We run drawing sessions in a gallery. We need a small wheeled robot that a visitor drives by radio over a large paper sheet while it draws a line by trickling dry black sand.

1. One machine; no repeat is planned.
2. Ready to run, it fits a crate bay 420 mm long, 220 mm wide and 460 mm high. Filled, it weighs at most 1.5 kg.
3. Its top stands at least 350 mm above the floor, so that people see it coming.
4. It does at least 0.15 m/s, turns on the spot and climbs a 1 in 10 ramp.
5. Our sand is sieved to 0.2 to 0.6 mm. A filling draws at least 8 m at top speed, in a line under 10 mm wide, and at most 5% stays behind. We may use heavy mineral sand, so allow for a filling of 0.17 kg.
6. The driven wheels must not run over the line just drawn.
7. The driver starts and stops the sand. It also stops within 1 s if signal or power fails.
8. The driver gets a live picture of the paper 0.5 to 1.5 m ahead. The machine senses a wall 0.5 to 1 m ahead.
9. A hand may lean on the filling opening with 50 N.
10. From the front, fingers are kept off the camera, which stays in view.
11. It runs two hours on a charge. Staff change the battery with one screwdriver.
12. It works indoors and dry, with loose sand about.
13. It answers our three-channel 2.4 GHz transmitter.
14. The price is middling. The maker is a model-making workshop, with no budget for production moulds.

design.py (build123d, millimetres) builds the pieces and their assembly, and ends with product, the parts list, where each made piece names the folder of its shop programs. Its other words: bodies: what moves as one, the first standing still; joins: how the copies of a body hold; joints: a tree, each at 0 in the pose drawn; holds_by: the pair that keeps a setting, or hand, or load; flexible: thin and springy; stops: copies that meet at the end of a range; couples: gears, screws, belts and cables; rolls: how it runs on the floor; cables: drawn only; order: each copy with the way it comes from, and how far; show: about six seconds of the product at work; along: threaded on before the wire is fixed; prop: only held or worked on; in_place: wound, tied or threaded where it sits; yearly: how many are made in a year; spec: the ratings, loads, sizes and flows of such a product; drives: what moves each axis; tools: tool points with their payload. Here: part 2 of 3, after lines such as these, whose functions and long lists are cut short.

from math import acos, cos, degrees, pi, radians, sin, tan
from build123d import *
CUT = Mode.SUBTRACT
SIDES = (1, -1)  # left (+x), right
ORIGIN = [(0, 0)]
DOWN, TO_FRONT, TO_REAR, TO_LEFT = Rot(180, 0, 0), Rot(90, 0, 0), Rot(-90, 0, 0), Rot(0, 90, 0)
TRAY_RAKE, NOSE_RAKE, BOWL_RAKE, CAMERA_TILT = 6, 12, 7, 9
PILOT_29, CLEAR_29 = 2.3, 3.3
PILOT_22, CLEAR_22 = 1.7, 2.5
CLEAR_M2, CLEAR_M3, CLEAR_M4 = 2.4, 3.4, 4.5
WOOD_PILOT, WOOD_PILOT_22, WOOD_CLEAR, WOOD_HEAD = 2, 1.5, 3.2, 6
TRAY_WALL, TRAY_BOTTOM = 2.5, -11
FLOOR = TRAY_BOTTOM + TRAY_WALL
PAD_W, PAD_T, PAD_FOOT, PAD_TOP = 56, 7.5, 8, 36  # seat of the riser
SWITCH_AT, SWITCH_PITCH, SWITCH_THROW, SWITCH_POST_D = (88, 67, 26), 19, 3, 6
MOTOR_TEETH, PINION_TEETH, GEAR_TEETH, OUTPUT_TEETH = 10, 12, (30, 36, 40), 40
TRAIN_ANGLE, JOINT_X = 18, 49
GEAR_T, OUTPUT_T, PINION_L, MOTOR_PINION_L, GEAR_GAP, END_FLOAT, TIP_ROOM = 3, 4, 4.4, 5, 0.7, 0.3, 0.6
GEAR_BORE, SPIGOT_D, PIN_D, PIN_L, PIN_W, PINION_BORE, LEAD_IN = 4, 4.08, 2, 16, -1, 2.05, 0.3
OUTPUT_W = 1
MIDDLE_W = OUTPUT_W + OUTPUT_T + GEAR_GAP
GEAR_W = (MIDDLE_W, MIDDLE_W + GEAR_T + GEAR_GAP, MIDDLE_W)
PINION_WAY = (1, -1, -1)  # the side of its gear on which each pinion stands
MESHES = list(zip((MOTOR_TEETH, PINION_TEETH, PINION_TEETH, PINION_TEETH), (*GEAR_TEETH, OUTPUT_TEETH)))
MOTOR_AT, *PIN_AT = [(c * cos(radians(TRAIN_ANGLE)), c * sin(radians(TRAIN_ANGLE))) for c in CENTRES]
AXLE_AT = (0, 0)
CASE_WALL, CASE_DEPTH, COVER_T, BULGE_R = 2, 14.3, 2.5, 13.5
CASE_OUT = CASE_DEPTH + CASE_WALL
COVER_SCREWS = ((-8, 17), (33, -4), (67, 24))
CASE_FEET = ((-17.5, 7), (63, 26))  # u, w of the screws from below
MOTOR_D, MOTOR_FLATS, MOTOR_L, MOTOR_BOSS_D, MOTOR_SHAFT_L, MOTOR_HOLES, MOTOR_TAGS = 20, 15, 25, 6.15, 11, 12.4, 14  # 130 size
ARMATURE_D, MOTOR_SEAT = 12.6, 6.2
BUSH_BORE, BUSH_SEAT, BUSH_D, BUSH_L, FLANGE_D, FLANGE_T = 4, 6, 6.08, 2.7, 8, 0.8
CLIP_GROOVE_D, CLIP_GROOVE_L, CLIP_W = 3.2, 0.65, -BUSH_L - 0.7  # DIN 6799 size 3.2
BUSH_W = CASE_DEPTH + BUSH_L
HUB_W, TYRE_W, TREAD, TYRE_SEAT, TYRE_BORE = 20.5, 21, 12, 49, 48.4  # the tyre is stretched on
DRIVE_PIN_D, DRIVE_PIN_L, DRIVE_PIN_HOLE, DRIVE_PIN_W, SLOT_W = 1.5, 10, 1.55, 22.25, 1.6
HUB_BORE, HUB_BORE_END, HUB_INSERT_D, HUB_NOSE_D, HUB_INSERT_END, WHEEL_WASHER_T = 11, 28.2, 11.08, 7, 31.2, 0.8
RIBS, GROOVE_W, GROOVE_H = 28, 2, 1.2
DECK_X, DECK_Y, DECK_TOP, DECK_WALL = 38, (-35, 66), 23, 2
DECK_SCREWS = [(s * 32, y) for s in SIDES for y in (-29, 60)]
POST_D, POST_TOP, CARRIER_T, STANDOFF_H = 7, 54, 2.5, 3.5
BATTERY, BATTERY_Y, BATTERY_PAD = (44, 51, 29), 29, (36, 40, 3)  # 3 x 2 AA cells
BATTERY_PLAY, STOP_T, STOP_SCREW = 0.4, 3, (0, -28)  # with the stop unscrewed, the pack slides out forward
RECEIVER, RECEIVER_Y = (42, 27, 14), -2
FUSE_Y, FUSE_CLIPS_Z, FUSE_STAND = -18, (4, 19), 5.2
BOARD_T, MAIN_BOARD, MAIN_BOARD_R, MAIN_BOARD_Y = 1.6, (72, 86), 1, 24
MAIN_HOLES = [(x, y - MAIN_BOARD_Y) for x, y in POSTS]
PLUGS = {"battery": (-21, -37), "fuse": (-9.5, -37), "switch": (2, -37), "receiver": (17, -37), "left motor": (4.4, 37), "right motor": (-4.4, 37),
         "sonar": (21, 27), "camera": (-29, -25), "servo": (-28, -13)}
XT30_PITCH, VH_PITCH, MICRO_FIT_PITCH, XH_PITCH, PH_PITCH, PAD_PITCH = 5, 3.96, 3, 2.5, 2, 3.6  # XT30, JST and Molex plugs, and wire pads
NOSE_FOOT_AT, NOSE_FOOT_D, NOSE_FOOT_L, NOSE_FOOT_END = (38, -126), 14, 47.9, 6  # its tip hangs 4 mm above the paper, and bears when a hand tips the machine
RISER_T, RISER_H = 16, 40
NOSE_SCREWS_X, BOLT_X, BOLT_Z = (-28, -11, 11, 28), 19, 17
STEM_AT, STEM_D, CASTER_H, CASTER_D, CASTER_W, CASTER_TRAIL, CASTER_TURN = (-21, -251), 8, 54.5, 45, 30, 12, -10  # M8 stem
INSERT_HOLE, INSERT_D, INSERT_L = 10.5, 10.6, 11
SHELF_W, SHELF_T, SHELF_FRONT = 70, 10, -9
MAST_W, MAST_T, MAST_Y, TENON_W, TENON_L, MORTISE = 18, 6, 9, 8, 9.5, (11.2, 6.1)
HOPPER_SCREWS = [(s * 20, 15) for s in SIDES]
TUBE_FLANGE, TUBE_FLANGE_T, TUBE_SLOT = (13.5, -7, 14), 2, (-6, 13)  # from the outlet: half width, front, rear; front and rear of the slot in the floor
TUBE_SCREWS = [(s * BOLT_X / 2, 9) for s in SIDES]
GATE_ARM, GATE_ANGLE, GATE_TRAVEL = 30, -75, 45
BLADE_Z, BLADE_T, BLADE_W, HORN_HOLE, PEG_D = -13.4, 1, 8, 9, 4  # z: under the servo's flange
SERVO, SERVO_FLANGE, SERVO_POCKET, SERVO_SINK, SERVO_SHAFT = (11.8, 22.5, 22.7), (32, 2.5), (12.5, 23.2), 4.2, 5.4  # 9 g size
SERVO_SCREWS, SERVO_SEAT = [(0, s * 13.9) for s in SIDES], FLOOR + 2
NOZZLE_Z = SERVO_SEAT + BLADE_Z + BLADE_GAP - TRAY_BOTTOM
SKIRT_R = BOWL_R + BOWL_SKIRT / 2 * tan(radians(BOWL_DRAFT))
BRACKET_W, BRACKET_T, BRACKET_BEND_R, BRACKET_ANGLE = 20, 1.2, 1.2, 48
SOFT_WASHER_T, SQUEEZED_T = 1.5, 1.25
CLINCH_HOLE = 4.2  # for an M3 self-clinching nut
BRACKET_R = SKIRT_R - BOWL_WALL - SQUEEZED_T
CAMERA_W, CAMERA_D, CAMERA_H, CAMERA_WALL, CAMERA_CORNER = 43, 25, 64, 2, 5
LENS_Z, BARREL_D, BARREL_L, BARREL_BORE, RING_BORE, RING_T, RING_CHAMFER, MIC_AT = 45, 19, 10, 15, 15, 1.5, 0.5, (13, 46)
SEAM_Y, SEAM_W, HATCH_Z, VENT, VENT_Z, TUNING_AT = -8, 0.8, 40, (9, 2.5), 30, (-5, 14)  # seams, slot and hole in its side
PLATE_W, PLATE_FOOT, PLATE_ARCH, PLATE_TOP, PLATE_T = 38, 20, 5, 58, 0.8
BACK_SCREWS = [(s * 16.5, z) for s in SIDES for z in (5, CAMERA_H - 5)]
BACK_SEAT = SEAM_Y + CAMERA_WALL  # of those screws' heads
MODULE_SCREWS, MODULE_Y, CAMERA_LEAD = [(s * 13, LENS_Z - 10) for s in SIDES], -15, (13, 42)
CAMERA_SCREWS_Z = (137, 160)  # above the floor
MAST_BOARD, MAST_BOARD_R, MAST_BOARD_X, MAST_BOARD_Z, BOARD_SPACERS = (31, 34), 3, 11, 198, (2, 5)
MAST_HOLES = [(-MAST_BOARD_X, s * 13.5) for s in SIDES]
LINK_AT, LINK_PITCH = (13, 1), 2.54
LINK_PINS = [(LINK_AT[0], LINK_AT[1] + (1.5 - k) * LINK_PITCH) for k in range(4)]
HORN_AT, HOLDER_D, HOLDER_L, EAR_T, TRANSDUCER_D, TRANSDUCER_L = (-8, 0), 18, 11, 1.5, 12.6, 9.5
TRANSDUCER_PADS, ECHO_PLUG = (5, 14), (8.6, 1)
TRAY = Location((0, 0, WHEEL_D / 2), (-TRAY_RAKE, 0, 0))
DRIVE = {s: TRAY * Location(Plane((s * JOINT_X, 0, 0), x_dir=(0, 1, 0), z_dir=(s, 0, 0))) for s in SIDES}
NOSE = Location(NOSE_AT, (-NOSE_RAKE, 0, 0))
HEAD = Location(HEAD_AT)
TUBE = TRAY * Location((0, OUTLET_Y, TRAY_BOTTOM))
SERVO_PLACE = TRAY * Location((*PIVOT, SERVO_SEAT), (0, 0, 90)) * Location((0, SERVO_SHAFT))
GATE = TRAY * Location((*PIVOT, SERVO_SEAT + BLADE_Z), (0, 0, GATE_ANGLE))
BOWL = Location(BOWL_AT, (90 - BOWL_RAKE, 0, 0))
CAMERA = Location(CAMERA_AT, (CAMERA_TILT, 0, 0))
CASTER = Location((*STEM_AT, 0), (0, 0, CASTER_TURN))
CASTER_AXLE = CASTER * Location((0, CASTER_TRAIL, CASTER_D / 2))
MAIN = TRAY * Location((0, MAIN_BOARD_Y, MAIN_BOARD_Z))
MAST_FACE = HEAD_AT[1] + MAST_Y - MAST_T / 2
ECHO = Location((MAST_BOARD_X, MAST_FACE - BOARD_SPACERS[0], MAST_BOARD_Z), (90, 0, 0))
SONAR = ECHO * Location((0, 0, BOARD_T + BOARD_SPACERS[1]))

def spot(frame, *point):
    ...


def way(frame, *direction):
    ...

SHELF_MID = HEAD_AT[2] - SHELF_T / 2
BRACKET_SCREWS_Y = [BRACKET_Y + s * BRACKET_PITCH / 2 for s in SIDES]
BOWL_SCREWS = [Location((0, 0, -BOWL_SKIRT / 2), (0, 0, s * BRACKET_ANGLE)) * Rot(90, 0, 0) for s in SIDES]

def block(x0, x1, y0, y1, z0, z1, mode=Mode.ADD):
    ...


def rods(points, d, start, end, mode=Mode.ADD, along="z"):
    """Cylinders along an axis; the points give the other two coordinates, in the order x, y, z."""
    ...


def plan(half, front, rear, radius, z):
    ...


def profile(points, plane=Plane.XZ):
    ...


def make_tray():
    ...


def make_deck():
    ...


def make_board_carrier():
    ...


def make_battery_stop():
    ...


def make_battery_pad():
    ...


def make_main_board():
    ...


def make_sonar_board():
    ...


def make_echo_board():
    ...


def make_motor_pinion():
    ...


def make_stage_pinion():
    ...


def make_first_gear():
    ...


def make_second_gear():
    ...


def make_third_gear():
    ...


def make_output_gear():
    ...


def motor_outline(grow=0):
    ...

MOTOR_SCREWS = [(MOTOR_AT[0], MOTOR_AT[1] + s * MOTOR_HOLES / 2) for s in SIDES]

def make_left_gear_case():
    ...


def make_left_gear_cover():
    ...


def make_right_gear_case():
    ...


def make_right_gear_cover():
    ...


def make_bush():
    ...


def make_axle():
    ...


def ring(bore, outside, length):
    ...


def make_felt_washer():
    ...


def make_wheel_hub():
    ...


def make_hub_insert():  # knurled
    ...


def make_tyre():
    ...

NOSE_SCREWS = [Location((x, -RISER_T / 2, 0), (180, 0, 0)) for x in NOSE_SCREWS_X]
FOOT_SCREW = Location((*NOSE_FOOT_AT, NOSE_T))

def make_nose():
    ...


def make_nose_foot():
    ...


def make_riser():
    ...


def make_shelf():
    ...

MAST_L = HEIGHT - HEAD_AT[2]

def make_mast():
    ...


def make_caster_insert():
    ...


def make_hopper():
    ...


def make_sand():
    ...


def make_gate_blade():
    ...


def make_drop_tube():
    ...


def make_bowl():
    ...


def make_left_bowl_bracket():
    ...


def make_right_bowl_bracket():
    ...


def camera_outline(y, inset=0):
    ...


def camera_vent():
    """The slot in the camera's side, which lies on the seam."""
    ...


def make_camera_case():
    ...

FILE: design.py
def make_camera_back():
    low, high, lip = CAMERA_SCREWS_Z[0] - 8, CAMERA_SCREWS_Z[1] + 8, CAMERA_WALL + 0.3
    with BuildPart() as back:
        with Locations(CAMERA.inverse()):
            block(-6, 6, MAST_FACE - 20, MAST_FACE, low, high)
        split(bisect_by=Plane.XZ, keep=Keep.BOTTOM)
        extrude(camera_outline(0), -SEAM_Y)
        chamfer(back.edges().group_by(Axis.Y)[0], SEAM_W / 2)
        extrude(camera_outline(SEAM_Y, lip), 1)  # the lip that enters the case
        extrude(camera_outline(-CAMERA_WALL, lip + 1), -SEAM_Y, mode=CUT)
        rods(BACK_SCREWS, 7.6, SEAM_Y - 1, SEAM_Y, CUT, "y")
        rods(BACK_SCREWS, 7.6, SEAM_Y, -CAMERA_WALL, along="y")
        rods(BACK_SCREWS, 5, BACK_SEAT, 0, CUT, "y")
        rods(BACK_SCREWS, CLEAR_22, SEAM_Y, 0, CUT, "y")
        extrude(camera_vent(), -2 * CAMERA_WALL, mode=CUT)
        rods([TUNING_AT], 2, CAMERA_W / 2 - 2 * CAMERA_WALL, CAMERA_W / 2, CUT, "x")
        rods([CAMERA_LEAD], 4, -2 * CAMERA_WALL, 0, CUT, "y")  # the lead is knotted behind this hole
        with Locations(CAMERA.inverse()):
            rods([(0, z) for z in CAMERA_SCREWS_Z], 7, MAST_FACE - 11, MAST_FACE, along="y")
            rods([(0, z) for z in CAMERA_SCREWS_Z], PILOT_29, MAST_FACE - 20, MAST_FACE, CUT, "y")
    return back.part


def make_face_plate():
    half = PLATE_W / 2
    with BuildPart() as plate:
        with BuildSketch() as outline:
            with BuildLine():
                Polyline((half, PLATE_FOOT), (half, PLATE_TOP), (-half, PLATE_TOP), (-half, PLATE_FOOT))
                ThreePointArc((-half, PLATE_FOOT), (0, PLATE_FOOT + PLATE_ARCH), (half, PLATE_FOOT))
            make_face()
            fillet(outline.vertices().group_by(Axis.Y)[-1], 6)
            fillet(outline.vertices().group_by(Axis.Y)[0], 1)
            with Locations((0, LENS_Z)):
                Circle(BARREL_D / 2 + 0.4, mode=CUT)
            with Locations(MIC_AT):
                Circle(1, mode=CUT)
        extrude(amount=PLATE_T)
    return plate.part


def make_lens_ring():
    with BuildPart() as bezel:
        rods(ORIGIN, BARREL_D, 0, RING_T)
        chamfer(bezel.edges().group_by(Axis.Z)[-1], RING_CHAMFER)
        rods(ORIGIN, RING_BORE, 0, RING_T, CUT)
    return bezel.part


TRANSDUCER_Z = HOLDER_L + 1 - TRANSDUCER_L


def make_transducer_holder():
    with BuildPart() as holder:
        rods([HORN_AT], HOLDER_D, 0, HOLDER_L)
        fillet(holder.edges().group_by(Axis.Z)[-1], 1.5)
        with BuildSketch():
            with Locations((MAST_HOLES[0][0], 0)):
                SlotCenterToCenter(2 * MAST_HOLES[0][1], 6, rotation=90)
        extrude(amount=EAR_T)
        rods([HORN_AT], TRANSDUCER_D + 0.5, TRANSDUCER_Z, HOLDER_L, CUT)
        rods([HORN_AT], TRANSDUCER_D - 3, 0, TRANSDUCER_Z, CUT)
        rods(MAST_HOLES, CLEAR_M2, 0, EAR_T, CUT)
        block(HORN_AT[0] + 1.5, HORN_AT[0] + 4, 0, HOLDER_D, EAR_T, TRANSDUCER_Z + 4, CUT)  # way out for the lead
    return holder.part


# ---------------------------------------------------------------- bought parts
def make_screw(d, length, head_d, head_h, point=0):
    """A pan or button head with its recess."""
    with BuildPart() as screw:
        tip = [(d / 10, -length), (d / 2, point - length)] if point else [(d * 0.38, -length), (d / 2, d * 0.12 - length)]
        revolve(profile([(0, -length), *tip, (d / 2, 0), (head_d / 2, 0), (head_d / 2, head_h * 0.4), (head_d * 0.42, head_h * 0.78), (head_d * 0.28, head_h), (0, head_h)]), Axis.Z)
        with PolarLocations(0, 2, angular_range=180):
            block(-d * 0.45, d * 0.45, -d * 0.1, d * 0.1, head_h / 2, head_h, CUT)
    return screw.part


def make_bolt():
    with BuildPart() as bolt:
        revolve(profile([(0, -30), (1.55, -30), (2, -29.5), (2, 0), (3.8, 0), (3.8, 0.35), (3.2, 1.3), (1.7, 2.2), (0, 2.2)]), Axis.Z)
        with BuildSketch(Plane.XY.offset(2.2)):
            RegularPolygon(1.25, 6, major_radius=False)
        extrude(amount=-1.4, mode=CUT)
    return bolt.part


def make_wood_screw():
    with BuildPart() as screw:
        revolve(profile([(0, -30), (0.1, -30), (1.5, -26.4), (1.5, -1.5), (WOOD_HEAD / 2, 0), (0, 0)]), Axis.Z)
        with PolarLocations(0, 2, angular_range=180):
            block(-1.4, 1.4, -0.3, 0.3, -1, 0, CUT)
    return screw.part


def make_nut(d, flats, height, collar=0):
    with BuildPart() as nut:
        with BuildSketch():
            RegularPolygon(flats / 2, 6, major_radius=False)
        extrude(amount=height)
        if collar:
            rods(ORIGIN, flats * 0.94, height, height + collar)
        rods(ORIGIN, d, 0, height + collar, CUT)
    return nut.part


def make_clinch_nut():
    with BuildPart() as nut:
        rods(ORIGIN, 6.3, 0, 1.5)
        rods(ORIGIN, CLINCH_HOLE, -0.9, 0)
        rods(ORIGIN, 3, -0.9, 1.5, CUT)
    return nut.part


def make_pin(d, length):
    with BuildPart() as pin:
        rods(ORIGIN, d, 0, length)
        chamfer(pin.edges().filter_by(GeomType.CIRCLE), d / 10)
    return pin.part


def make_clip():
    with BuildPart() as clip:
        add(ring(CLIP_GROOVE_D, 7, 0.6))
        block(0, 4, -1.35, 1.35, 0, 0.6, CUT)
    return clip.part


def make_motor():
    with BuildPart() as motor:
        extrude(motor_outline(), MOTOR_L, dir=(0, 0, 1))
        rods(ORIGIN, MOTOR_BOSS_D, -1.6, 0)
        rods(ORIGIN, 9, MOTOR_L, MOTOR_L + 1.5)
        for s in SIDES:
            block(-1, 1, s * MOTOR_TAGS / 2 - 0.2, s * MOTOR_TAGS / 2 + 0.2, MOTOR_L, MOTOR_L + 3)
        rods(ORIGIN, PIN_D + 0.06, -1.6, MOTOR_L, CUT)
        rods(ORIGIN, ARMATURE_D + 0.6, 3.5, MOTOR_L - 5.5, CUT)
        rods([(0, s * MOTOR_HOLES / 2) for s in SIDES], 2, 0, 3, CUT)
    return motor.part


def make_motor_shaft():
    with BuildPart() as shaft:
        rods(ORIGIN, PIN_D, -MOTOR_SHAFT_L, MOTOR_L - 0.1)
        rods(ORIGIN, PIN_D + 0.015, -MOTOR_SHAFT_L, MOTOR_PINION_L - MOTOR_SHAFT_L)  # knurled end at its mean diameter
        rods(ORIGIN, ARMATURE_D, 3.6, MOTOR_L - 5.6)
    return shaft.part


def make_motor_capacitor():
    with BuildPart() as capacitor:
        rods([(-7.5, 0)], 5, -1, 1)
        for s in SIDES:
            leg = MOTOR_TAGS / 2 - 0.45
            rods([(-7.5, 0)], 0.5, 0, s * (leg + 0.1), along="y")
            block(-7.75, 0.5, s * (leg - 0.25), s * (leg + 0.25), -0.25, 0.25)
    return capacitor.part


def make_servo():
    width, length, height = SERVO
    with BuildPart() as servo:
        extrude(plan(width / 2, -length / 2, length / 2, 1, -SERVO_SINK), height)
        extrude(plan(width / 2, -SERVO_FLANGE[0] / 2, SERVO_FLANGE[0] / 2, 1, 0), SERVO_FLANGE[1])
        shaft = [(0, -SERVO_SHAFT)]
        rods(shaft, 11.4, -SERVO_SINK - 4, -SERVO_SINK)
        rods([(0, 1)], 5.5, -SERVO_SINK - 4, -SERVO_SINK)
        rods(shaft, 4.9, -SERVO_SINK - 4, 0, CUT)
        rods(SERVO_SCREWS, CLEAR_22, 0, SERVO_FLANGE[1], CUT)
    return servo.part


def spline(z):
    return profile([((2.4 - k % 2 * 0.3) * cos(k * pi / 10), (2.4 - k % 2 * 0.3) * sin(k * pi / 10)) for k in range(20)], Plane.XY.offset(z))


def make_servo_shaft():
    with BuildPart() as shaft:
        extrude(spline(1), 3.5, dir=(0, 0, 1))
        rods(ORIGIN, 4.8, 4.5, -BLADE_Z - 0.1)
        rods(ORIGIN, 2, 0, 6, CUT)
    return shaft.part


def make_servo_horn():
    with BuildPart() as horn:
        with BuildSketch():
            with Locations((HORN_HOLE / 2, 0)):
                SlotCenterToCenter(HORN_HOLE, 5.5)
        extrude(amount=2)
        rods(ORIGIN, 7, 0, 4.4)
        extrude(spline(1), 3.5, dir=(0, 0, 1), mode=CUT)
        rods(ORIGIN, 2.2, 0, 1, CUT)
        rods([(HORN_HOLE, 0)], 2, 0, 2, CUT)
    return horn.part


def make_caster_stem():
    with BuildPart() as stem:
        with BuildSketch(Plane.XY.offset(CASTER_H)):
            RegularPolygon(5.5, 6, major_radius=False)
        extrude(amount=-3)
        rods(ORIGIN, STEM_D, CASTER_H, CASTER_H + INSERT_L)
        rods(ORIGIN, 6, CASTER_H - 22, CASTER_H - 3)
        rods(ORIGIN, 7, CASTER_H - 20, CASTER_H - 18)  # its retaining ring
    return stem.part


def make_caster_body():
    radius, z, web = CASTER_D / 2, CASTER_D / 2, 4.5
    axle = [(CASTER_TRAIL, z)]
    with BuildPart() as body:
        rods(axle, CASTER_D + 3.6, -CASTER_W / 2, CASTER_W / 2, along="x")
        fillet(body.edges().filter_by(GeomType.CIRCLE), 0.8)
        rods(ORIGIN, 13, z, CASTER_H - 3.05)
        for s in SIDES:
            rods(axle, CASTER_D + 1.2, s * web, s * CASTER_W, CUT, "x")
        split(bisect_by=Plane(Location((0, *axle[0]), (-9, 0, 0))).offset(-1))
        rods(axle, radius, -web, web, along="x")
        rods(axle, 5, -CASTER_W / 2 + 3, CASTER_W / 2 - 3, along="x")
        rods(ORIGIN, 6.1, CASTER_H - 22, CASTER_H, CUT)
        rods(ORIGIN, 7.2, CASTER_H - 20.1, CASTER_H - 17.9, CUT)
    return body.part


def make_caster_wheel():
    with BuildPart() as wheel:
        rods(ORIGIN, CASTER_D, 4.7, CASTER_W / 2 + 0.5)
        fillet(wheel.edges().filter_by(GeomType.CIRCLE), 1.2)
        rods(ORIGIN, 5.1, 0, CASTER_W / 2 - 2.8, CUT)
        add(ring(10, CASTER_D - 6, 10).moved(Location((0, 0, 4))), mode=CUT)
    return wheel.part


def make_battery():
    width, length, height = BATTERY
    with BuildPart() as pack:
        block(-width / 2, width / 2, -length / 2, length / 2, 0, height)
        fillet(pack.edges(), 2)
    return pack.part


def make_receiver():
    width, length, height = RECEIVER
    with BuildPart() as receiver:
        extrude(plan(width / 2, -length / 2, length / 2, 2, 0), height)
        block(width / 2 - 10, width / 2 - 2, -length / 2 + 2, length / 2 - 2, height - 5, height, CUT)
    return receiver.part


def make_switch():
    with BuildPart() as switch:
        block(-3.3, 3.3, -SWITCH_PITCH / 2 - 2.3, SWITCH_PITCH / 2 + 2.3, 0, 0.5)
        block(-3.3, 3.3, -6.2, 6.2, -6.4, 0)
        for y in (-4.7, 0, 4.7):
            block(-1, 1, y - 0.25, y + 0.25, -10, -6.4)
        block(-1.55, 1.55, -1.5, 1.5 + SWITCH_THROW, -3, 0.5, CUT)
        block(-2.55, 2.55, -2.5, 2.5 + SWITCH_THROW, -3, -0.95, CUT)
        rods([(0, s * SWITCH_PITCH / 2) for s in SIDES], CLEAR_22, 0, 0.5, CUT)
    return switch.part


def make_switch_slider():
    with BuildPart() as slider:
        block(-1.5, 1.5, -1.5, 1.5, -1, 4)
        block(-2.5, 2.5, -2.5, 2.5, -3, -1)
    return slider.part


def make_fuse_clip():
    with BuildPart() as clip:
        block(-2.9, 2.9, -2.5, 2.5, 0, FUSE_STAND + 2)
        block(-2.25, 2.25, -2.5, 2.5, 0.5, FUSE_STAND + 2, CUT)
        rods([(0, FUSE_STAND)], 5.2, -2.5, 2.5, CUT, "y")
        rods(ORIGIN, CLEAR_22, 0, 0.5, CUT)
    return clip.part


def make_fuse():
    with BuildPart() as fuse:
        rods(ORIGIN, 4.8, -10, 10)
        for s in SIDES:
            rods(ORIGIN, 5.2, s * 5, s * 10)
    return fuse.part


def make_camera_module():
    with BuildPart() as module:
        block(-16, 16, MODULE_Y - BOARD_T, MODULE_Y, 12, LENS_Z + 10)
        block(-12, 12, MODULE_Y, MODULE_Y + 6, 13, LENS_Z - 14)  # transmitter
        rods([(0, LENS_Z)], 14.4, -CAMERA_D - BARREL_L - 0.5, MODULE_Y, along="y")
        rods([(0, LENS_Z)], 6, -CAMERA_D - BARREL_L - 0.5, -CAMERA_D - BARREL_L + 0.5, CUT, "y")
        rods(MODULE_SCREWS, CLEAR_22, MODULE_Y - BOARD_T, MODULE_Y, CUT, "y")
    return module.part


def make_transducer():
    with BuildPart() as can:
        rods(ORIGIN, TRANSDUCER_D, 0, TRANSDUCER_L)
        rods(ORIGIN, TRANSDUCER_D - 2.2, TRANSDUCER_L - 1, TRANSDUCER_L, CUT)
    return can.part


def make_transducer_screen():
    with BuildPart() as screen:
        rods(ORIGIN, TRANSDUCER_D - 2.2, TRANSDUCER_L - 1, TRANSDUCER_L - 0.3)
    return screen.part


def make_link():
    with BuildPart() as header:
        with Locations(*LINK_PINS):
            block(-0.32, 0.32, -0.32, 0.32, -1, 2 * BOARD_T + BOARD_SPACERS[1] + 1)
            block(-1.27, 1.27, -LINK_PITCH / 2, LINK_PITCH / 2, BOARD_T, BOARD_T + 2.5)
    return header.part


def in_drive(side, at, w, turn=0, flip=False):
    """A place in the left or right gear case."""
    return DRIVE[side] * Pos(at[0], side * at[1], w) * Rot(0, 0, side * turn) * Rot(180 * flip, 0, 0)


def gear_places(k):
    """A gear turns a gap toward the motor."""
    return [in_drive(s, PIN_AT[k], GEAR_W[k] + GEAR_T * (PINION_WAY[k] > 0), TRAIN_ANGLE + 180 / GEAR_TEETH[k], PINION_WAY[k] > 0) for s in SIDES]


def pinion_places(side):
    """A pinion turns a tooth toward the axle."""
    return [in_drive(side, PIN_AT[k], GEAR_W[k] + GEAR_T * (PINION_WAY[k] > 0), TRAIN_ANGLE + 180, PINION_WAY[k] < 0) for k in range(3)]


FUSE_CLIPS = [TRAY * Pos(DECK_X, FUSE_Y, z) * TO_LEFT * Rot(0, 0, 90) for z in FUSE_CLIPS_Z]
SWITCH = TRAY * Location(SWITCH_AT)
SWITCH_SCREWS = [SWITCH * Pos(0, s * SWITCH_PITCH / 2, 0.5) for s in SIDES]
BOLTS = [NOSE * Pos(s * BOLT_X, 0, BOLT_Z) * TO_REAR for s in SIDES]
BRACKET_SCREWS = [Pos(s * (SHELF_W / 2 + BRACKET_T), y, SHELF_MID) * Rot(0, s * 90, 0) for s in SIDES for y in BRACKET_SCREWS_Y]
MAST_BACK = -BOARD_SPACERS[0] - MAST_T

if __name__ == "__main__":
    tap_29, tap_29_long = (make_screw(2.9, length, 5.5, 2.4, 2.3) for length in (16, 19))
    tap_22_short, tap_22 = (make_screw(2.2, length, 4.2, 1.8, 1.8) for length in (6.5, 9.5))
    m2_short, m2_long, m3_screw = make_screw(2, 4, 4, 1.6), make_screw(2, 20, 4, 1.6), make_screw(3, 10, 5.6, 2.4)
    m2_nut, m3_nut, m4_nut = make_nut(2, 4, 1.6), make_nut(3, 5.5, 2.4, 1.6), make_nut(4, 7, 3.2, 1.8)
    m2_washer, wheel_washer, clinch_nut = ring(2.2, 5, 0.3), ring(3.2, 9, WHEEL_WASHER_T), make_clinch_nut()
    soft_washer, short_spacer, long_spacer = ring(3.2, 8, SOFT_WASHER_T), ring(2.2, 4.5, BOARD_SPACERS[0]), ring(2.2, 4.5, BOARD_SPACERS[1])
    wood_screw, bolt, gear_pin, clip, fuse_clip = make_wood_screw(), make_bolt(), make_pin(PIN_D, PIN_L), make_clip(), make_fuse_clip()
    motor, motor_shaft, capacitor, caster_wheel = make_motor(), make_motor_shaft(), make_motor_capacitor(), make_caster_wheel()
    motor_pinion, stage_pinion, output_gear = make_motor_pinion(), make_stage_pinion(), make_output_gear()
    first_gear, second_gear, third_gear = make_first_gear(), make_second_gear(), make_third_gear()
    bush, axle, felt, hub, tyre = make_bush(), make_axle(), make_felt_washer(), make_wheel_hub(), make_tyre()
    drive_pin, hub_insert = make_pin(DRIVE_PIN_D, DRIVE_PIN_L), make_hub_insert()
    assembly = Compound(children=[
        TRAY * make_tray(),  # Tray-1
        DRIVE[1] * make_left_gear_case(),  # Left gear case-1
        DRIVE[-1] * make_right_gear_case(),  # Right gear case-1
        DRIVE[1] * make_left_gear_cover(),  # Left gear cover-1
        DRIVE[-1] * make_right_gear_cover(),  # Right gear cover-1
        *[in_drive(s, MOTOR_AT, CASE_OUT) * motor for s in SIDES],  # Motor
        *[in_drive(s, MOTOR_AT, CASE_OUT) * motor_shaft for s in SIDES],  # Motor rotor
        *[in_drive(s, MOTOR_AT, CASE_OUT + MOTOR_L + 1.5) * capacitor for s in SIDES],  # Motor capacitor
        *[in_drive(s, at, CASE_DEPTH, flip=True) * m2_short for s in SIDES for at in MOTOR_SCREWS],  # Motor screw
        *[in_drive(s, MOTOR_AT, CASE_OUT - MOTOR_SHAFT_L + MOTOR_PINION_L, TRAIN_ANGLE + 180, True) * motor_pinion for s in SIDES],  # Motor pinion
        *[in_drive(s, at, PIN_W) * gear_pin for s in SIDES for at in PIN_AT],  # Gear pin
        *[place * stage_pinion for s in SIDES for place in pinion_places(s)],  # Stage pinion
        *[place * first_gear for place in gear_places(0)],  # First gear
        *[place * second_gear for place in gear_places(1)],  # Second gear
        *[place * third_gear for place in gear_places(2)],  # Third gear
        *[in_drive(s, AXLE_AT, OUTPUT_W + OUTPUT_T, TRAIN_ANGLE + 180 / OUTPUT_TEETH, True) * output_gear for s in SIDES],  # Output gear
        *[in_drive(s, AXLE_AT, 0) * axle for s in SIDES],  # Axle
        *[in_drive(s, AXLE_AT, w) * bush for s in SIDES for w in (BUSH_W, 0)],  # Bush
        *[in_drive(s, AXLE_AT, CLIP_W + 0.03, -90) * clip for s in SIDES],  # Axle clip
        *[in_drive(s, at, -COVER_T, flip=True) * tap_22 for s in SIDES for at in COVER_SCREWS],  # Cover screw
        *[in_drive(s, AXLE_AT, BUSH_W + FLANGE_T) * felt for s in SIDES],  # Felt washer
        *[in_drive(s, AXLE_AT, DRIVE_PIN_W) * TO_REAR * Pos(Z=-DRIVE_PIN_L / 2) * drive_pin for s in SIDES],  # Drive pin
        *[in_drive(s, AXLE_AT, 0) * hub for s in SIDES],  # Wheel hub
        *[in_drive(s, AXLE_AT, 0) * hub_insert for s in SIDES],  # Hub insert
        *[in_drive(s, AXLE_AT, TYRE_W, TRAY_RAKE + 180 / RIBS) * tyre for s in SIDES],  # Tyre
        *[in_drive(s, AXLE_AT, HUB_INSERT_END) * wheel_washer for s in SIDES],  # Wheel washer
        *[in_drive(s, AXLE_AT, HUB_INSERT_END + WHEEL_WASHER_T) * m3_nut for s in SIDES],  # Wheel nut
        *[TRAY * Pos(s * (JOINT_X + w), u, TRAY_BOTTOM) * DOWN * tap_29 for s in SIDES for u, w in CASE_FEET],  # Drive screw
        SWITCH * make_switch(),  # Main switch-1
        SWITCH * make_switch_slider(),  # Switch slider-1
        *[place * tap_22_short for place in SWITCH_SCREWS],  # Switch screw
        TRAY * Pos(0, RECEIVER_Y, FLOOR) * make_receiver(),  # Radio receiver-1
        TRAY * make_deck(),  # Deck-1
        *[TRAY * Pos(*at, TRAY_BOTTOM) * DOWN * tap_29 for at in DECK_SCREWS],  # Deck screw
        *[place * fuse_clip for place in FUSE_CLIPS],  # Fuse clip
        *[place * Pos(Z=0.5) * tap_22_short for place in FUSE_CLIPS],  # Fuse clip screw
        TRAY * Pos(DECK_X + FUSE_STAND, FUSE_Y, sum(FUSE_CLIPS_Z) / 2) * make_fuse(),  # Fuse-1
        TRAY * Pos(0, BATTERY_Y, DECK_TOP) * make_battery(),  # Battery-1
        TRAY * Pos(Z=DECK_TOP) * make_battery_stop(),  # Battery stop-1
        TRAY * Pos(*STOP_SCREW, DECK_TOP + STOP_T) * tap_22,  # Stop screw-1
        TRAY * Pos(0, BATTERY_Y, POST_TOP - BATTERY_PAD[2]) * make_battery_pad(),  # Battery pad-1
        TRAY * Pos(Z=POST_TOP) * make_board_carrier(),  # Board carrier-1
        MAIN * make_main_board(),  # Main board-1
        *[MAIN * Pos(*at, BOARD_T) * tap_29 for at in MAIN_HOLES],  # Board screw
        NOSE * make_nose(),  # Nose-1
        NOSE * make_riser(),  # Riser-1
        *[NOSE * place * wood_screw for place in NOSE_SCREWS],  # Nose screw
        NOSE * Pos(*NOSE_FOOT_AT) * make_nose_foot(),  # Nose foot-1
        NOSE * FOOT_SCREW * wood_screw,  # Foot screw-1
        *[place * Pos(Z=-RISER_T) * DOWN * bolt for place in BOLTS],  # Riser bolt
        *[place * Pos(Z=PAD_T) * Rot(0, 0, 30) * m4_nut for place in BOLTS],  # Riser nut
        CASTER * Pos(Z=CASTER_H) * make_caster_insert(),  # Caster insert-1
        CASTER * make_caster_stem(),  # Caster stem-1
        CASTER * make_caster_body(),  # Caster body-1
        *[CASTER_AXLE * Rot(0, s * 90, 0) * caster_wheel for s in SIDES],  # Caster wheel
        TUBE * make_drop_tube(),  # Drop tube-1
        *[TUBE * Pos(*at, -TUBE_FLANGE_T) * DOWN * tap_22 for at in TUBE_SCREWS],  # Tube screw
        HEAD * make_shelf(),  # Shelf-1
        HEAD * Pos(0, MAST_Y) * make_mast(),  # Mast-1
        SERVO_PLACE * make_servo(),  # Gate servo-1
        *[SERVO_PLACE * Pos(*at, SERVO_FLANGE[1]) * tap_22_short for at in SERVO_SCREWS],  # Servo screw
        GATE * make_servo_shaft(),  # Servo shaft-1
        GATE * make_servo_horn(),  # Servo horn-1
        GATE * Pos(Z=-BLADE_T) * make_gate_blade(),  # Gate blade-1
        GATE * Pos(Z=-BLADE_T) * DOWN * make_screw(2, 6, 4, 1.6),  # Horn screw-1
        GATE * Pos(HORN_HOLE, 0, -BLADE_T) * DOWN * make_screw(2, 3, 4, 1.6),  # Blade screw-1
        HEAD * make_hopper(),  # Hopper-1
        *[HEAD * Pos(*at, -SHELF_T) * DOWN * tap_29_long for at in HOPPER_SCREWS],  # Hopper screw
        HEAD * make_sand(),  # Sand-1
        BOWL * make_left_bowl_bracket(),  # Left bowl bracket-1
        BOWL * make_right_bowl_bracket(),  # Right bowl bracket-1
        *[place * tap_22 for place in BRACKET_SCREWS],  # Bracket screw
        BOWL * make_bowl(),  # Bowl-1
        *[BOWL * place * Pos(Z=r) * soft_washer for r in (BRACKET_R, SKIRT_R + SQUEEZED_T - SOFT_WASHER_T) for place in BOWL_SCREWS],  # Soft washer
        *[BOWL * place * Pos(Z=SKIRT_R + SQUEEZED_T) * m3_screw for place in BOWL_SCREWS],  # Bowl screw
        *[BOWL * place * Pos(Z=BRACKET_R - BRACKET_T) * DOWN * clinch_nut for place in BOWL_SCREWS],  # Bowl nut
        CAMERA * make_camera_case(),  # Camera case-1
        CAMERA * make_camera_back(),  # Camera back-1
        CAMERA * make_camera_module(),  # Camera module-1
        CAMERA * Pos(Y=-CAMERA_D) * TO_FRONT * make_face_plate(),  # Face plate-1
        CAMERA * Pos(0, -CAMERA_D - BARREL_L, LENS_Z) * TO_FRONT * make_lens_ring(),  # Lens ring-1
        *[CAMERA * Pos(x, MODULE_Y, z) * TO_REAR * tap_22_short for x, z in MODULE_SCREWS],  # Module screw
        *[CAMERA * Pos(x, BACK_SEAT, z) * TO_REAR * tap_22 for x, z in BACK_SCREWS],  # Camera back screw
        *[Pos(0, MAST_FACE + MAST_T, z) * TO_REAR * tap_29 for z in CAMERA_SCREWS_Z],  # Camera screw
        ECHO * make_echo_board(),  # Echo board-1
        SONAR * make_sonar_board(),  # Sonar board-1
        ECHO * make_link(),  # Board link-1
        *[ECHO * Pos(*at, -BOARD_SPACERS[0]) * short_spacer for at in MAST_HOLES],  # Short spacer
        *[ECHO * Pos(*at, BOARD_T) * long_spacer for at in MAST_HOLES],  # Long spacer
        SONAR * Pos(Z=BOARD_T) * make_transducer_holder(),  # Transducer holder-1
        SONAR * Pos(*HORN_AT, BOARD_T + TRANSDUCER_Z) * make_transducer(),  # Transducer-1
        SONAR * Pos(*HORN_AT, BOARD_T + TRANSDUCER_Z) * make_transducer_screen(),  # Transducer screen-1
        *[SONAR * Pos(*at, BOARD_T + EAR_T) * m2_long for at in MAST_HOLES],  # Sonar screw
        *[ECHO * Pos(*at, MAST_BACK) * DOWN * m2_washer for at in MAST_HOLES],  # Sonar washer
        *[ECHO * Pos(*at, MAST_BACK - 0.3) * DOWN * m2_nut for at in MAST_HOLES],  # Sonar nut
    ])


def made(folder, material, finish, **more):
    return {"folder": folder, "material": material, "finish": finish, **more}


def copies(name, *numbers):
    return [f"{name}-{n}" for n in numbers]


def put(names, frame=None, direction=(0, 0, 1), travel=30):
    step = {"put": [names] if isinstance(names, str) else names}
    return step if frame is None else {**step, "from": way(frame, *direction), "travel": travel}


def group(name, *steps):
    return {"group": name, "steps": list(steps)}


WORLD = Location()
UP, UNDER, FRONT, REAR, LEFT, RIGHT = (0, 0, 1), (0, 0, -1), (0, -1, 0), (0, 1, 0), (1, 0, 0), (-1, 0, 0)
GEAR_NAMES = ("First gear", "Second gear", "Third gear")
DRIVES = [(1, 1, "left", "Left"), (2, -1, "right", "Right")]  # copy number, side, names


def stage(n, k):
    """The gear and the pinion of a compound gear."""
    return [f"{GEAR_NAMES[k]}-{n}", f"Stage pinion-{3 * n - 2 + k}"]


def drive_steps(n, s, side, Side):
    frame = DRIVE[s]
    gears = [group(f"{side} stage {k + 1}", put(stage(n, k)[1]), put(stage(n, k)[0], frame, (0, 0, -PINION_WAY[k]), 8)) for k in range(3)]
    return [
        *gears,
        group(f"{side} axle", put(f"Axle-{n}"), put(f"Output gear-{n}", frame, UNDER, 15)),
        group(f"{side} cover", put(f"{Side} gear cover-1"), put(f"Bush-{2 * n}", frame, UP, 12)),
        group(f"{side} wheel", put(f"Wheel hub-{n}"), put(f"Hub insert-{n}", frame, UNDER, 15), put(f"Tyre-{n}", frame, UNDER, 18)),
        group(f"{side} drive",
              put(f"{Side} gear case-1"),
              put(f"Bush-{2 * n - 1}", frame, UP, 25),
              put([f"Motor-{n}", f"Motor rotor-{n}"], frame, UP, 35),
              put(copies("Motor screw", 2 * n - 1, 2 * n), frame, UNDER, 22),
              put(f"Motor capacitor-{n}", frame, UP, 8),
              put(f"Motor pinion-{n}", frame, UNDER, 15),
              put(copies("Gear pin", 3 * n - 2, 3 * n - 1, 3 * n), frame, UNDER, 20),
              *[put(f"@{side} stage {k}", frame, UNDER, 20) for k in (2, 1, 3)],
              put(f"@{side} axle", frame, UNDER, 42),
              put(f"@{side} cover", frame, UNDER, 15),
              put(copies("Cover screw", 3 * n - 2, 3 * n - 1, 3 * n), frame, UNDER, 15),
              put(f"Axle clip-{n}", frame, (0, s, 0), 40),
              put(f"Felt washer-{n}", frame, UP, 30),
              put(f"Drive pin-{n}", frame, (0, s, 0), 15),
              put(f"@{side} wheel", frame, UP, 30),
              put(f"Wheel washer-{n}", frame, UP, 15),
              put(f"Wheel nut-{n}", frame, UP, 15))]


def hinge(name, on, at, axis, **more):
    return {"name": name, "type": "hinge", "on": on, "moves": name, "at": at, "axis": axis, **more}


def lead(d, colour, *points):
    """A wire on the frame, in a smooth curve through the points."""
    ends = [Vector(p) for p in (points[0], *points, points[-1])]
    ways = [((b - a).normalized() if b != a else Vector()) + ((c - b).normalized() if c != b else Vector()) for a, b, c in zip(ends, ends[1:], ends[2:])]
    return {"d": d, "finish": f"{colour} plastic", "through": [["frame", list(p), list(w.normalized())] for p, w in zip(points, ways)]}


def path(frame, *points):
    return [spot(frame, *p) for p in points]


def pad(plug, dx, dy, z):
    return spot(MAIN, PLUGS[plug][0] + dx, PLUGS[plug][1] + dy, z)


def over_board(plug, dx, toward, high=8):
    """Up out of a plug of the main board, and over to the front or the rear."""
    return [pad(plug, dx, toward * dy, BOARD_T + z) for dy, z in ((0, 0), (0, high), (6.5, high + 6.5))]


def motor_leads(s, plug):
    tag_x, (u, v) = JOINT_X + CASE_OUT + MOTOR_L + 2, MOTOR_AT
    ends = ([(86, u + 1, 32), (tag_x, u, 28), (tag_x, u, v + MOTOR_TAGS / 2 + 0.2)],
            [(86, u + 5, 31), (tag_x + 0.5, u + 7, 22), (tag_x + 0.5, u + 6, 12), (tag_x, u + 1, v - MOTOR_TAGS / 2)])
    for k, (colour, end) in enumerate(zip(("orange", "red"), ends)):
        run = [(4 + 2 * k, 75, 66), (9 + 2 * k, 75, 42), (25, 73 + 2 * k, 28), (42, 65 + 2 * k, 30), (54, 57 + 2 * k, 31.5), (72, 50 + 3 * k, 31), *end]
        yield lead(1.2, colour, *over_board(plug, s * (k - 0.5) * XH_PITCH, 1), *path(TRAY, *[(s * x, y, z) for x, y, z in run]))


def sonar_lead(k, colour):
    """From the plug behind the echo board it hangs in a loop, and arches over the main board."""
    dx, sag = (k - 1.5) * XH_PITCH, 4 * k
    x, y = ECHO_PLUG[0], ECHO_PLUG[1] + (1.5 - k) * PH_PITCH
    start = path(ECHO, (x, y, 0), (x, y, -8 + k), (x + 2 - k, y - 7, -14 + 2 * k))
    return lead(1, colour, *start, (22 + dx, -128, 168 - sag), (18 + dx, -101, 143 - sag), (14 + dx, -68, 124 - sag), (10 + dx, -17, 134 - sag),
                (16 + dx, 22, 124 - sag / 2), *over_board("sonar", dx, -1)[::-1])

def servo_lead(k, colour):
    """It leaves the servo's end wall near the base, in the open tray, and passes under the battery's way out."""
    x, y, z = 1.05 * k, -SERVO[1] / 2, SERVO[2] - SERVO_SINK - 4
    start = path(SERVO_PLACE, (x, y, z), (x, y - 2, z), (6, y - 7 + x, z), (12 - x, y, z))
    return lead(1, colour, *start, *path(TRAY, (-20, -44 - x, 10), (-30 + x, -40, 24), (-30 + x, -26, 62)), *over_board("servo", k * XH_PITCH, -1)[::-1])


MOTOR = "DC motor 130 size, 6 V 7500 rpm, stall 4.5 mN m 0.7 A, knurled 2 mm shaft 11 long"
SERVO_NAME = "micro servo 9 g with gearbox and potentiometer, 5 V 0.15 N m"
CASTER_NAME = "twin-wheel furniture castor 45 mm, M8 stem"
SWITCH_NAME = "slide switch 3 A, holes 19 mm"
TRANSDUCER_NAME = "ultrasonic transducer 40 kHz, 12.6 mm, with lead"
BLACK, PALE_WOOD = "#1c1c1b plastic", "pine"

product = {
    "name": "Wheeled sand-drawing robot",
    "yearly": 1,
    "pieces": {
        "Tray": made("tray", "PA12", "#2a2927 plastic"),
        "Deck": made("deck", "PA12", BLACK),
        "Board carrier": made("board_carrier", "PA12", BLACK),
        "Battery stop": made("battery_stop", "PA12", BLACK),
        "Battery pad": made("battery_pad", "foam", "black foam"),
        "Left gear case": made("left_gear_case", "PA12", BLACK),
        "Right gear case": made("right_gear_case", "PA12", BLACK),
        "Left gear cover": made("left_gear_cover", "PA12", BLACK),
        "Right gear cover": made("right_gear_cover", "PA12", BLACK),
        "Motor pinion": made("motor_pinion", "brass C360", "brass"),
        "Stage pinion": made("stage_pinion", "brass C360", "brass"),
        "First gear": made("first_gear", "acetal (POM)", "white plastic"),
        "Second gear": made("second_gear", "acetal (POM)", "white plastic"),
        "Third gear": made("third_gear", "acetal (POM)", "white plastic"),
        "Output gear": made("output_gear", "acetal (POM)", "white plastic"),
        "Axle": made("axle", "free-cutting steel 11SMnPb30", "steel"),
        "Bush": made("bush", "phosphor bronze", "bronze"),
        "Felt washer": made("felt_washer", "felt", "grey felt"),
        "Wheel hub": made("wheel_hub", "PA12", "#2a2927 plastic"),
        "Hub insert": made("hub_insert", "brass C360", "brass"),
        "Tyre": made("tyre", "rubber NR", "#b9b09c rubber"),
        "Nose": made("nose", "plywood", "maple"),  # maple-faced
        "Nose foot": made("nose_foot", "maple", "maple"),
        "Riser": made("riser", "pine", PALE_WOOD),
        "Shelf": made("shelf", "plywood", PALE_WOOD),
        "Mast": made("mast", "maple", "maple"),
        "Caster insert": made("caster_insert", "free-cutting steel 11SMnPb30", "zinc steel"),
        "Hopper": made("hopper", "PA12", "#3a3834 plastic"),
        "Gate blade": made("gate_blade", "stainless steel 304", "stainless steel"),
        "Drop tube": made("drop_tube", "PA12", BLACK),
        "Bowl": made("bowl", "PETG", "clear"),
        "Left bowl bracket": made("left_bowl_bracket", "aluminium 5052-H32", "aluminium"),
        "Right bowl bracket": made("right_bowl_bracket", "aluminium 5052-H32", "aluminium"),
        "Camera case": made("camera_case", "PA12", BLACK),
        "Camera back": made("camera_back", "PA12", BLACK),
        "Face plate": made("face_plate", "aluminium 5052-H32", "aluminium"),
        "Lens ring": made("lens_ring", "aluminium 6061-T6", "aluminium"),
        "Transducer holder": made("transducer_holder", "PA12", "#857a4c plastic"),
        "Main board": made("main_board", "FR4", "#b8692c plastic"),
        "Sonar board": made("sonar_board", "FR4", "#8a3a1c plastic"),
        "Echo board": made("echo_board", "FR4", "#24461c plastic"),
        "Motor": {"bought": MOTOR, "finish": "black plastic", "material": "steel", "grams": 11,
                  "threads": [{"male": False, "d": 2, "pitch": 0.4, "from": [0, s * MOTOR_HOLES / 2, 0], "to": [0, s * MOTOR_HOLES / 2, 3]} for s in SIDES]},
        "Motor rotor": {"bought": MOTOR, "finish": "copper", "material": "steel", "grams": 7},
        "Motor capacitor": {"bought": "ceramic suppression capacitor 100 nF 50 V", "finish": "#b4622a plastic", "grams": 0.2},
        "Gate servo": {"bought": SERVO_NAME, "finish": "blue plastic", "material": "ABS", "grams": 8},
        "Servo shaft": {"bought": SERVO_NAME, "finish": "white plastic", "material": "PA6", "grams": 0.5,
                        "threads": [{"male": False, "d": 2, "pitch": 0.4, "from": [0, 0, 1], "to": [0, 0, 6]}]},
        "Servo horn": {"bought": "single-arm horn for 4.8 mm servo spline, tapped M2", "finish": "aluminium", "material": "aluminium", "grams": 0.5,
                       "threads": [{"male": False, "d": 2, "pitch": 0.4, "from": [HORN_HOLE, 0, 0], "to": [HORN_HOLE, 0, 2]}]},
        "Caster stem": {"bought": CASTER_NAME, "finish": "zinc steel", "material": "steel", "grams": 12,
                        "threads": [{"male": True, "d": STEM_D, "pitch": 1.25, "from": [0, 0, CASTER_H], "to": [0, 0, CASTER_H + INSERT_L]}]},
        "Caster body": {"bought": CASTER_NAME, "finish": "#3d3935 plastic", "material": "PA6", "grams": 21},
        "Caster wheel": {"bought": CASTER_NAME, "finish": "#3d3935 plastic", "material": "PA6", "grams": 12},
        "Battery": {"bought": "NiMH battery pack, 6 AA cells, 7.2 V 2 Ah, with resettable fuse and XT30 plug", "finish": "#c4c0b8 plastic", "grams": 170},
        "Radio receiver": {"bought": "3-channel radio control receiver 2.4 GHz, 5 V 0.2 W", "finish": "black plastic", "material": "ABS", "grams": 12},
        "Main switch": {"bought": SWITCH_NAME, "finish": "zinc steel", "material": "steel", "grams": 2},
        "Switch slider": {"bought": SWITCH_NAME, "finish": "#cdb56a plastic", "material": "PA6", "grams": 0.3},
        "Fuse clip": {"bought": "fuse clip for 5 mm fuses, screw fixing, 6.3 A", "finish": "copper", "material": "phosphor bronze", "grams": 0.5, "flexible": True},
        "Fuse": {"bought": "fuse 5 x 20, T 3.15 A", "finish": "#3a2a20 paint", "material": "ceramic", "grams": 1},
        "Camera module": {"bought": "board camera with lens and video transmitter, 5 V 0.6 W", "finish": "black plastic", "grams": 18},
        "Transducer": {"bought": TRANSDUCER_NAME, "finish": "aluminium", "material": "aluminium", "grams": 1.5},
        "Transducer screen": {"bought": TRANSDUCER_NAME, "finish": "black plastic", "material": "ABS", "grams": 0.1},
        "Board link": {"bought": "board stacking header, 4 pins, 2.54 mm", "finish": "tin", "material": "brass", "grams": 0.4},
        "Short spacer": {"bought": "nylon spacer 2.2 x 4.5 x 2", "finish": "white plastic", "material": "PA6", "grams": 0.05},
        "Long spacer": {"bought": "nylon spacer 2.2 x 4.5 x 5", "finish": "white plastic", "material": "PA6", "grams": 0.1},
        "Wheel washer": {"bought": "large washer ISO 7093 M3, 3.2 x 9 x 0.8", "finish": "zinc steel", "material": "steel", "grams": 0.35},
        "Soft washer": {"bought": "silicone washer 3.2 x 8 x 1.5", "finish": "#d8d4cc rubber", "material": "silicone", "grams": 0.1},
        "Sand": {"bought": "black sand, sieved to 0.2 to 0.6 mm", "finish": "#141312 felt", "material": "sand", "grams": 107,
                 "prop": True},
        "Riser bolt": {"bought": "ISO7380 M4x30", "finish": "blackened steel"},
        "Board screw": {"bought": "TAPPING 2.9x16", "finish": "blackened steel"},
        # The M2 screws and nuts are set with thread lock; the bowl's screws have a nylon patch
        **{name: {"bought": size} for size, names in {
            "TAPPING 2.9x16": ["Drive screw", "Deck screw", "Camera screw"],
            "TAPPING 2.9x19": ["Hopper screw"],
            "TAPPING 2.2x6.5": ["Switch screw", "Fuse clip screw", "Module screw", "Servo screw"],
            "TAPPING 2.2x9.5": ["Cover screw", "Bracket screw", "Camera back screw", "Stop screw", "Tube screw"],
            "WOOD 3x30": ["Nose screw", "Foot screw"],
            "ISO7045 M2x3": ["Blade screw"],
            "ISO7045 M2x4": ["Motor screw"],
            "ISO7045 M2x6": ["Horn screw"],
            "ISO7045 M2x20": ["Sonar screw"],
            "ISO7045 M3x10": ["Bowl screw"],
            "ISO4032 M2": ["Sonar nut"],
            "ISO10511 M3": ["Wheel nut"],
            "CLINCH M3": ["Bowl nut"],
            "ISO10511 M4": ["Riser nut"],
            "ISO7089 M2": ["Sonar washer"],
            "ISO2338 2x16": ["Gear pin"],
            "ISO2338 1.5x10": ["Drive pin"],
            "DIN6799 3.2": ["Axle clip"]}.items() for name in names}},
    "bodies": {
        "frame": ["Tray-1"],
        **{f"{side} wheel": [f"{name}-{n}" for name in ("Axle", "Output gear", "Axle clip", "Drive pin", "Hub insert", "Wheel hub", "Tyre", "Wheel washer", "Wheel nut")]
           for n, _, side, _ in DRIVES},
        **{f"{side} stage {k + 1}": stage(n, k) for n, _, side, _ in DRIVES for k in range(3)},
        **{f"{side} rotor": [f"Motor rotor-{n}", f"Motor pinion-{n}"] for n, _, side, _ in DRIVES},
        "caster swivel": ["Caster body-1"],
        "left caster wheel": ["Caster wheel-1"],
        "right caster wheel": ["Caster wheel-2"],
        "gate": ["Servo shaft-1", "Servo horn-1", "Gate blade-1", "Horn screw-1", "Blade screw-1"],
        "switch": ["Switch slider-1"]},
    "joins": [
        *[join for n, _, _, Side in DRIVES for join in (
            [f"Bush-{2 * n - 1}", f"{Side} gear case-1", "press"],
            [f"Bush-{2 * n}", f"{Side} gear cover-1", "press"],
            *[[*stage(n, k), "press"] for k in range(3)],
            [f"Motor pinion-{n}", f"Motor rotor-{n}", "press"],
            [f"Output gear-{n}", f"Axle-{n}", "press"],
            [f"Felt washer-{n}", f"Bush-{2 * n - 1}", "glue"],
            [f"Hub insert-{n}", f"Wheel hub-{n}", "press"],
            [f"Tyre-{n}", f"Wheel hub-{n}", "glue"],
            [f"Motor capacitor-{n}", f"Motor-{n}", "solder"])],
        ["Radio receiver-1", "Tray-1", "glue"],  # by double-sided foam tape
        ["Battery pad-1", "Board carrier-1", "glue"],
        *[["Fuse-1", clip, "clamp"] for clip in copies("Fuse clip", 1, 2)],
        ["Riser-1", "Nose-1", "glue"],
        ["Nose foot-1", "Nose-1", "glue"],
        ["Shelf-1", "Riser-1", "glue"],
        ["Mast-1", "Shelf-1", "glue"],
        ["Bowl nut-1", "Left bowl bracket-1", "press"],
        ["Bowl nut-2", "Right bowl bracket-1", "press"],
        ["Caster insert-1", "Nose-1", "press"],  # driven in on its knurl and wetted with epoxy
        ["Sand-1", "Hopper-1", "rests"],
        ["Face plate-1", "Camera case-1", "glue"],
        ["Lens ring-1", "Camera case-1", "glue"],
        ["Transducer-1", "Transducer holder-1", "glue"],
        ["Board link-1", "Echo board-1", "solder"],
        ["Board link-1", "Sonar board-1", "solder"]],
    "joints": [
        *[hinge(f"{side} {name}", "frame", list(in_drive(s, at, MIDDLE_W).position), [1, 0, 0]) for _, s, side, _ in DRIVES
          for name, at in (("wheel", AXLE_AT), ("stage 3", PIN_AT[2]), ("stage 2", PIN_AT[1]), ("stage 1", PIN_AT[0]), ("rotor", MOTOR_AT))],
        hinge("caster swivel", "frame", spot(CASTER, 0, 0, CASTER_H - 12), [0, 0, 1]),
        *[hinge(f"{side} caster wheel", "caster swivel", spot(CASTER_AXLE, s * CASTER_W / 4, 0, 0), way(CASTER, *LEFT)) for _, s, side, _ in DRIVES],
        hinge("gate", "frame", spot(GATE, 0, 0, 7), way(GATE, *UNDER), range=[0, GATE_TRAVEL]),
        {"name": "switch", "type": "slide", "on": "frame", "moves": "switch", "at": list(SWITCH.position), "axis": way(SWITCH, *REAR),
         "range": [0, SWITCH_THROW], "holds_by": ["Main switch-1", "Switch slider-1"]}],
    "stops": [{"joint": "gate", "at": 0, "between": ["Gate blade-1", "Drop tube-1"]},
              *[{"joint": "switch", "at": at, "between": ["Switch slider-1", "Main switch-1"]} for at in (0, SWITCH_THROW)]],
    "couples": [
        {"follows": f"{side} {follower}", "drive": f"{side} {driver}", "ratio": -MESHES[k][1] / MESHES[k][0], "between": [pinion, wheel]}
        for n, _, side, _ in DRIVES for k, follower, driver, pinion, wheel in (
            (3, "stage 3", "wheel", stage(n, 2)[1], f"Output gear-{n}"),
            (2, "stage 2", "stage 3", stage(n, 1)[1], stage(n, 2)[0]),
            (1, "stage 1", "stage 2", stage(n, 0)[1], stage(n, 1)[0]),
            (0, "rotor", "stage 1", f"Motor pinion-{n}", stage(n, 0)[0]))],
    # At the wheel: 100:1 at 66%. Peak is at the bridge's current limit, and speed at the 5 V mean that the controller allows
    "drives": [*[{"joint": f"{side} wheel", "by": [f"Motor-{n}", f"Motor rotor-{n}"], "rated": 0.07, "peak": 0.23, "speed": 360} for n, _, side, _ in DRIVES],
               {"joint": "gate", "by": ["Gate servo-1", "Servo shaft-1"], "rated": 0.05, "peak": 0.15, "speed": 500}],
    # The nozzle passes 1.8 g of sand a second: 11 m of line a charge at full speed. The payload allows for heavy mineral sand.
    # It lies 89 mm ahead of the axle, so the tyres miss the fresh line in a spin and in every turn in which neither wheel runs backward.
    # The controller lets neither wheel run backward while sand runs, nor for 0.25 m after the order to shut
    "tools": [{"on": "Drop tube-1", "at": spot(TUBE, 0, 0, NOZZLE_Z), "payload_kg": 0.17}],
    "rolls": {"along": list(FRONT), "wheels": [["left wheel", "Tyre-1"], ["right wheel", "Tyre-2"],
                                               ["left caster wheel", "Caster wheel-1"], ["right caster wheel", "Caster wheel-2"]]},
    # Supply: 7.2 V from the pack (8.4 V charged), 2.3 A at most, by the only XT30 plug, the 3.15 A fuse and the main switch, which cuts the drives.
    # Fuse and switch each have a 0.5 mm2 pair, soldered on at the bench: the fuse's ends in the only VH plug (10 A), the switch's in the only Micro-Fit 3.0 plug (5 A).
    # Motor rail, 6.8 V behind the reverse diode: each half of the DRV8848 (1 A, 2 A peak) limits its motor to 0.6 A, also in reversing, by a pair with an XH plug;
    # a 0.3 A resettable fuse in that pair cuts off a jammed motor.
    # 5 V rail, 1.1 A at most, from the 3 A regulator: receiver (power pair and three channels), camera (a pair, PH plug) and the mast boards
    # (5 V, ground, ping, echo; a plug at each end). The transducer hangs on the sonar board.
    # Hold rail, 4.7 V from the 5 V rail, backed by 0.47 F: controller and servo (three cores). When the switch, the fuse or the pack cuts the supply,
    # the controller sees it and shuts the gate in 0.1 s, of the 0.5 s that the capacitor gives. It keeps the gate shut for 20 s after switching on.
    # 220 uF on the hold rail itself takes up what the servo's motor gives back, which the rail's diodes would block.
    "cables": [
        *[lead(1.4, colour, *over_board("battery", s * XT30_PITCH / 2, -1, 16), *path(TRAY, (x - 3, -28, 70), (x, -27, 52), (x, -17, 39), (x, BATTERY_Y - BATTERY[1] / 2, 36)))
          for colour, s in (("red", 1), ("black", -1)) for x in [-14 + 1.25 * s]],
        *[lead(1.4, "brown", *over_board("fuse", dx, -1, 12), *path(TRAY, (4, -33 - k, 66), (28, -35 - k, 56), (39 + k, -28 - k, 40), *end, (40, FUSE_Y - 2.9, z)))
          for dx, k, z, end in ((-VH_PITCH / 2, 2, FUSE_CLIPS_Z[0], [(41, -29, 12)]), (VH_PITCH / 2, 0, FUSE_CLIPS_Z[1], [(39.5, -26, 25)]))],
        lead(1.4, "red", *over_board("switch", -MICRO_FIT_PITCH / 2, -1, 12),
             *path(TRAY, (9, -26, 64), (21, -24, 50), (25, -16, 39), (27, -4, 35), (34, 17, 31), (38, 52, 26), (43, 72, 21), (56, 78, 17), (76, 77, 16)), spot(SWITCH, -1, 4.7, -9)),
        lead(1.4, "yellow", *over_board("switch", MICRO_FIT_PITCH / 2, -1, 12),
             *path(TRAY, (13, -23, 67), (29, -23.5, 61), (39, -16, 59), (39, 4, 58), (55, 16, 52), (72, 28, 45), (86, 42, 38), (94, 58, 30), (95, 65, 23)), spot(SWITCH, 1, 0, -9)),
        *[wire for _, s, side, _ in DRIVES for wire in motor_leads(s, f"{side} motor")],
        lead(1.4, "white", *over_board("receiver", XH_PITCH, -1), *path(TRAY, (29, -25, 54), (31, -24, 39), (27, -29, 31), (23, -27.5, 22), (19, -17, 14), (16, -8, 0.5))),
        lead(1.2, "black", *over_board("receiver", -XH_PITCH, -1), *path(TRAY, (27, -25.5, 54), (29, -25, 39), (25, -28, 32), (21, -27, 22), (17, -17, 14), (14, -8, 0.5))),
        lead(1.2, "red", *over_board("receiver", -2 * XH_PITCH, -1), *path(TRAY, (25, -27, 54), (26, -31, 38), (23, -38, 26), (26, -41, 16), (33, -40, 19), (31, -34, 29),
                                                                 (25, -28.5, 28), (24.5, -26, 19), (19, -12, 11), (16, -3, 0.5))),
        *[servo_lead(k, colour) for colour, k in (("brown", -1), ("red", 0), ("orange", 1))],
        *[lead(1, colour, *path(CAMERA, (CAMERA_LEAD[0] + dx, MODULE_Y, CAMERA_LEAD[1]), (CAMERA_LEAD[0] + dx, 4, CAMERA_LEAD[1])),
               (16 + dx, -125, 152 + 6 * dx), (4, -80, 130 + 5 * dx), (-22 + dx, -30, 116 + 2 * dx), *over_board("camera", dx * PH_PITCH / 2, -1)[::-1])
          for colour, dx in (("red", 1), ("black", -1))],
        *[sonar_lead(k, colour) for k, colour in enumerate(("red", "white", "orange", "yellow"))],
        lead(1.5, "grey", *path(SONAR, (HORN_AT[0] + 2.8, 5.7, 6), (HORN_AT[0] + 3, 12, 7), (0, 19, 9), (6, 19, 8), (*TRANSDUCER_PADS, BOARD_T)))],
    "order": [
        *[step for drive in DRIVES for step in drive_steps(*drive)],
        group("nose",
              put("Nose-1"),
              put("Caster insert-1", WORLD, UNDER, 15),
              put("Riser-1", NOSE, UP, 15),
              put(copies("Nose screw", 1, 2, 3, 4), NOSE, UNDER, 35),
              put("Nose foot-1", NOSE, UNDER, 15),
              put("Foot screw-1", NOSE, UP, 35),
              put(["Caster stem-1", "Caster body-1", *copies("Caster wheel", 1, 2)], WORLD, UNDER, 20)),
        group("camera",
              put("Camera case-1"),
              put("Face plate-1", CAMERA, FRONT, 15),
              put("Lens ring-1", CAMERA, FRONT, 10),
              put("Camera module-1", CAMERA, REAR, 40),
              put(copies("Module screw", 1, 2), CAMERA, REAR, 20),
              put("Camera back-1", CAMERA, REAR, 15),
              put(copies("Camera back screw", 1, 2, 3, 4), CAMERA, REAR, 20)),
        group("mast boards",
              put("Echo board-1"),
              put("Board link-1", ECHO, UP, 10),
              put(copies("Long spacer", 1, 2), ECHO, UP, 15),
              put("Sonar board-1", ECHO, UP, 15),
              put("Transducer holder-1", ECHO, UP, 15),
              put(["Transducer-1", "Transducer screen-1"], ECHO, UP, 15),
              put(copies("Sonar screw", 1, 2), ECHO, UP, 40),
              put(copies("Short spacer", 1, 2), ECHO, UNDER, 20)),
        *[group(f"{side} bracket", put(f"{Side} bowl bracket-1"), put(f"Bowl nut-{n}", BOWL * BOWL_SCREWS[n - 1], UNDER, 6)) for n, _, side, Side in DRIVES],
        group("head",
              put("Shelf-1"),
              put("Mast-1", WORLD, UP, 15),
              put("Hopper-1", WORLD, UP, MAST_L + 20),
              put(copies("Hopper screw", 1, 2), WORLD, UNDER, 25),
              put("@left bracket", WORLD, LEFT, 20),
              put(copies("Bracket screw", 1, 2), WORLD, LEFT, 30),
              put("@right bracket", WORLD, RIGHT, 20),
              put(copies("Bracket screw", 3, 4), WORLD, RIGHT, 30),
              {"put": ["@camera"], "path": [[0, 0, 20], [0, -40, 0]]},
              put(copies("Camera screw", 1, 2), WORLD, REAR, 40),
              put("@mast boards", WORLD, FRONT, 30),
              put(copies("Sonar washer", 1, 2), WORLD, REAR, 12),
              put(copies("Sonar nut", 1, 2), WORLD, REAR, 12),
              *[put(f"Soft washer-{n}", BOWL * BOWL_SCREWS[n - 1], UP, 10) for n in (1, 2)],
              put("Bowl-1", BOWL, UP, 90),
              *[put(name, BOWL * BOWL_SCREWS[n - 1], UP, 15) for n in (1, 2) for name in (f"Soft washer-{n + 2}", f"Bowl screw-{n}")]),
        group("deck",
              put("Deck-1"),
              put(copies("Fuse clip", 1, 2), TRAY, LEFT, 10),
              put(copies("Fuse clip screw", 1, 2), TRAY, LEFT, 18),
              put("Fuse-1", TRAY, LEFT, 10)),
        group("carrier", put("Board carrier-1"), put("Battery pad-1", TRAY, UNDER, 10)),
        put("Tray-1"),
        put("@left drive", TRAY, UP, 70),
        put("@right drive", TRAY, UP, 70),
        put(copies("Drive screw", 1, 2, 3, 4), TRAY, UNDER, 15),
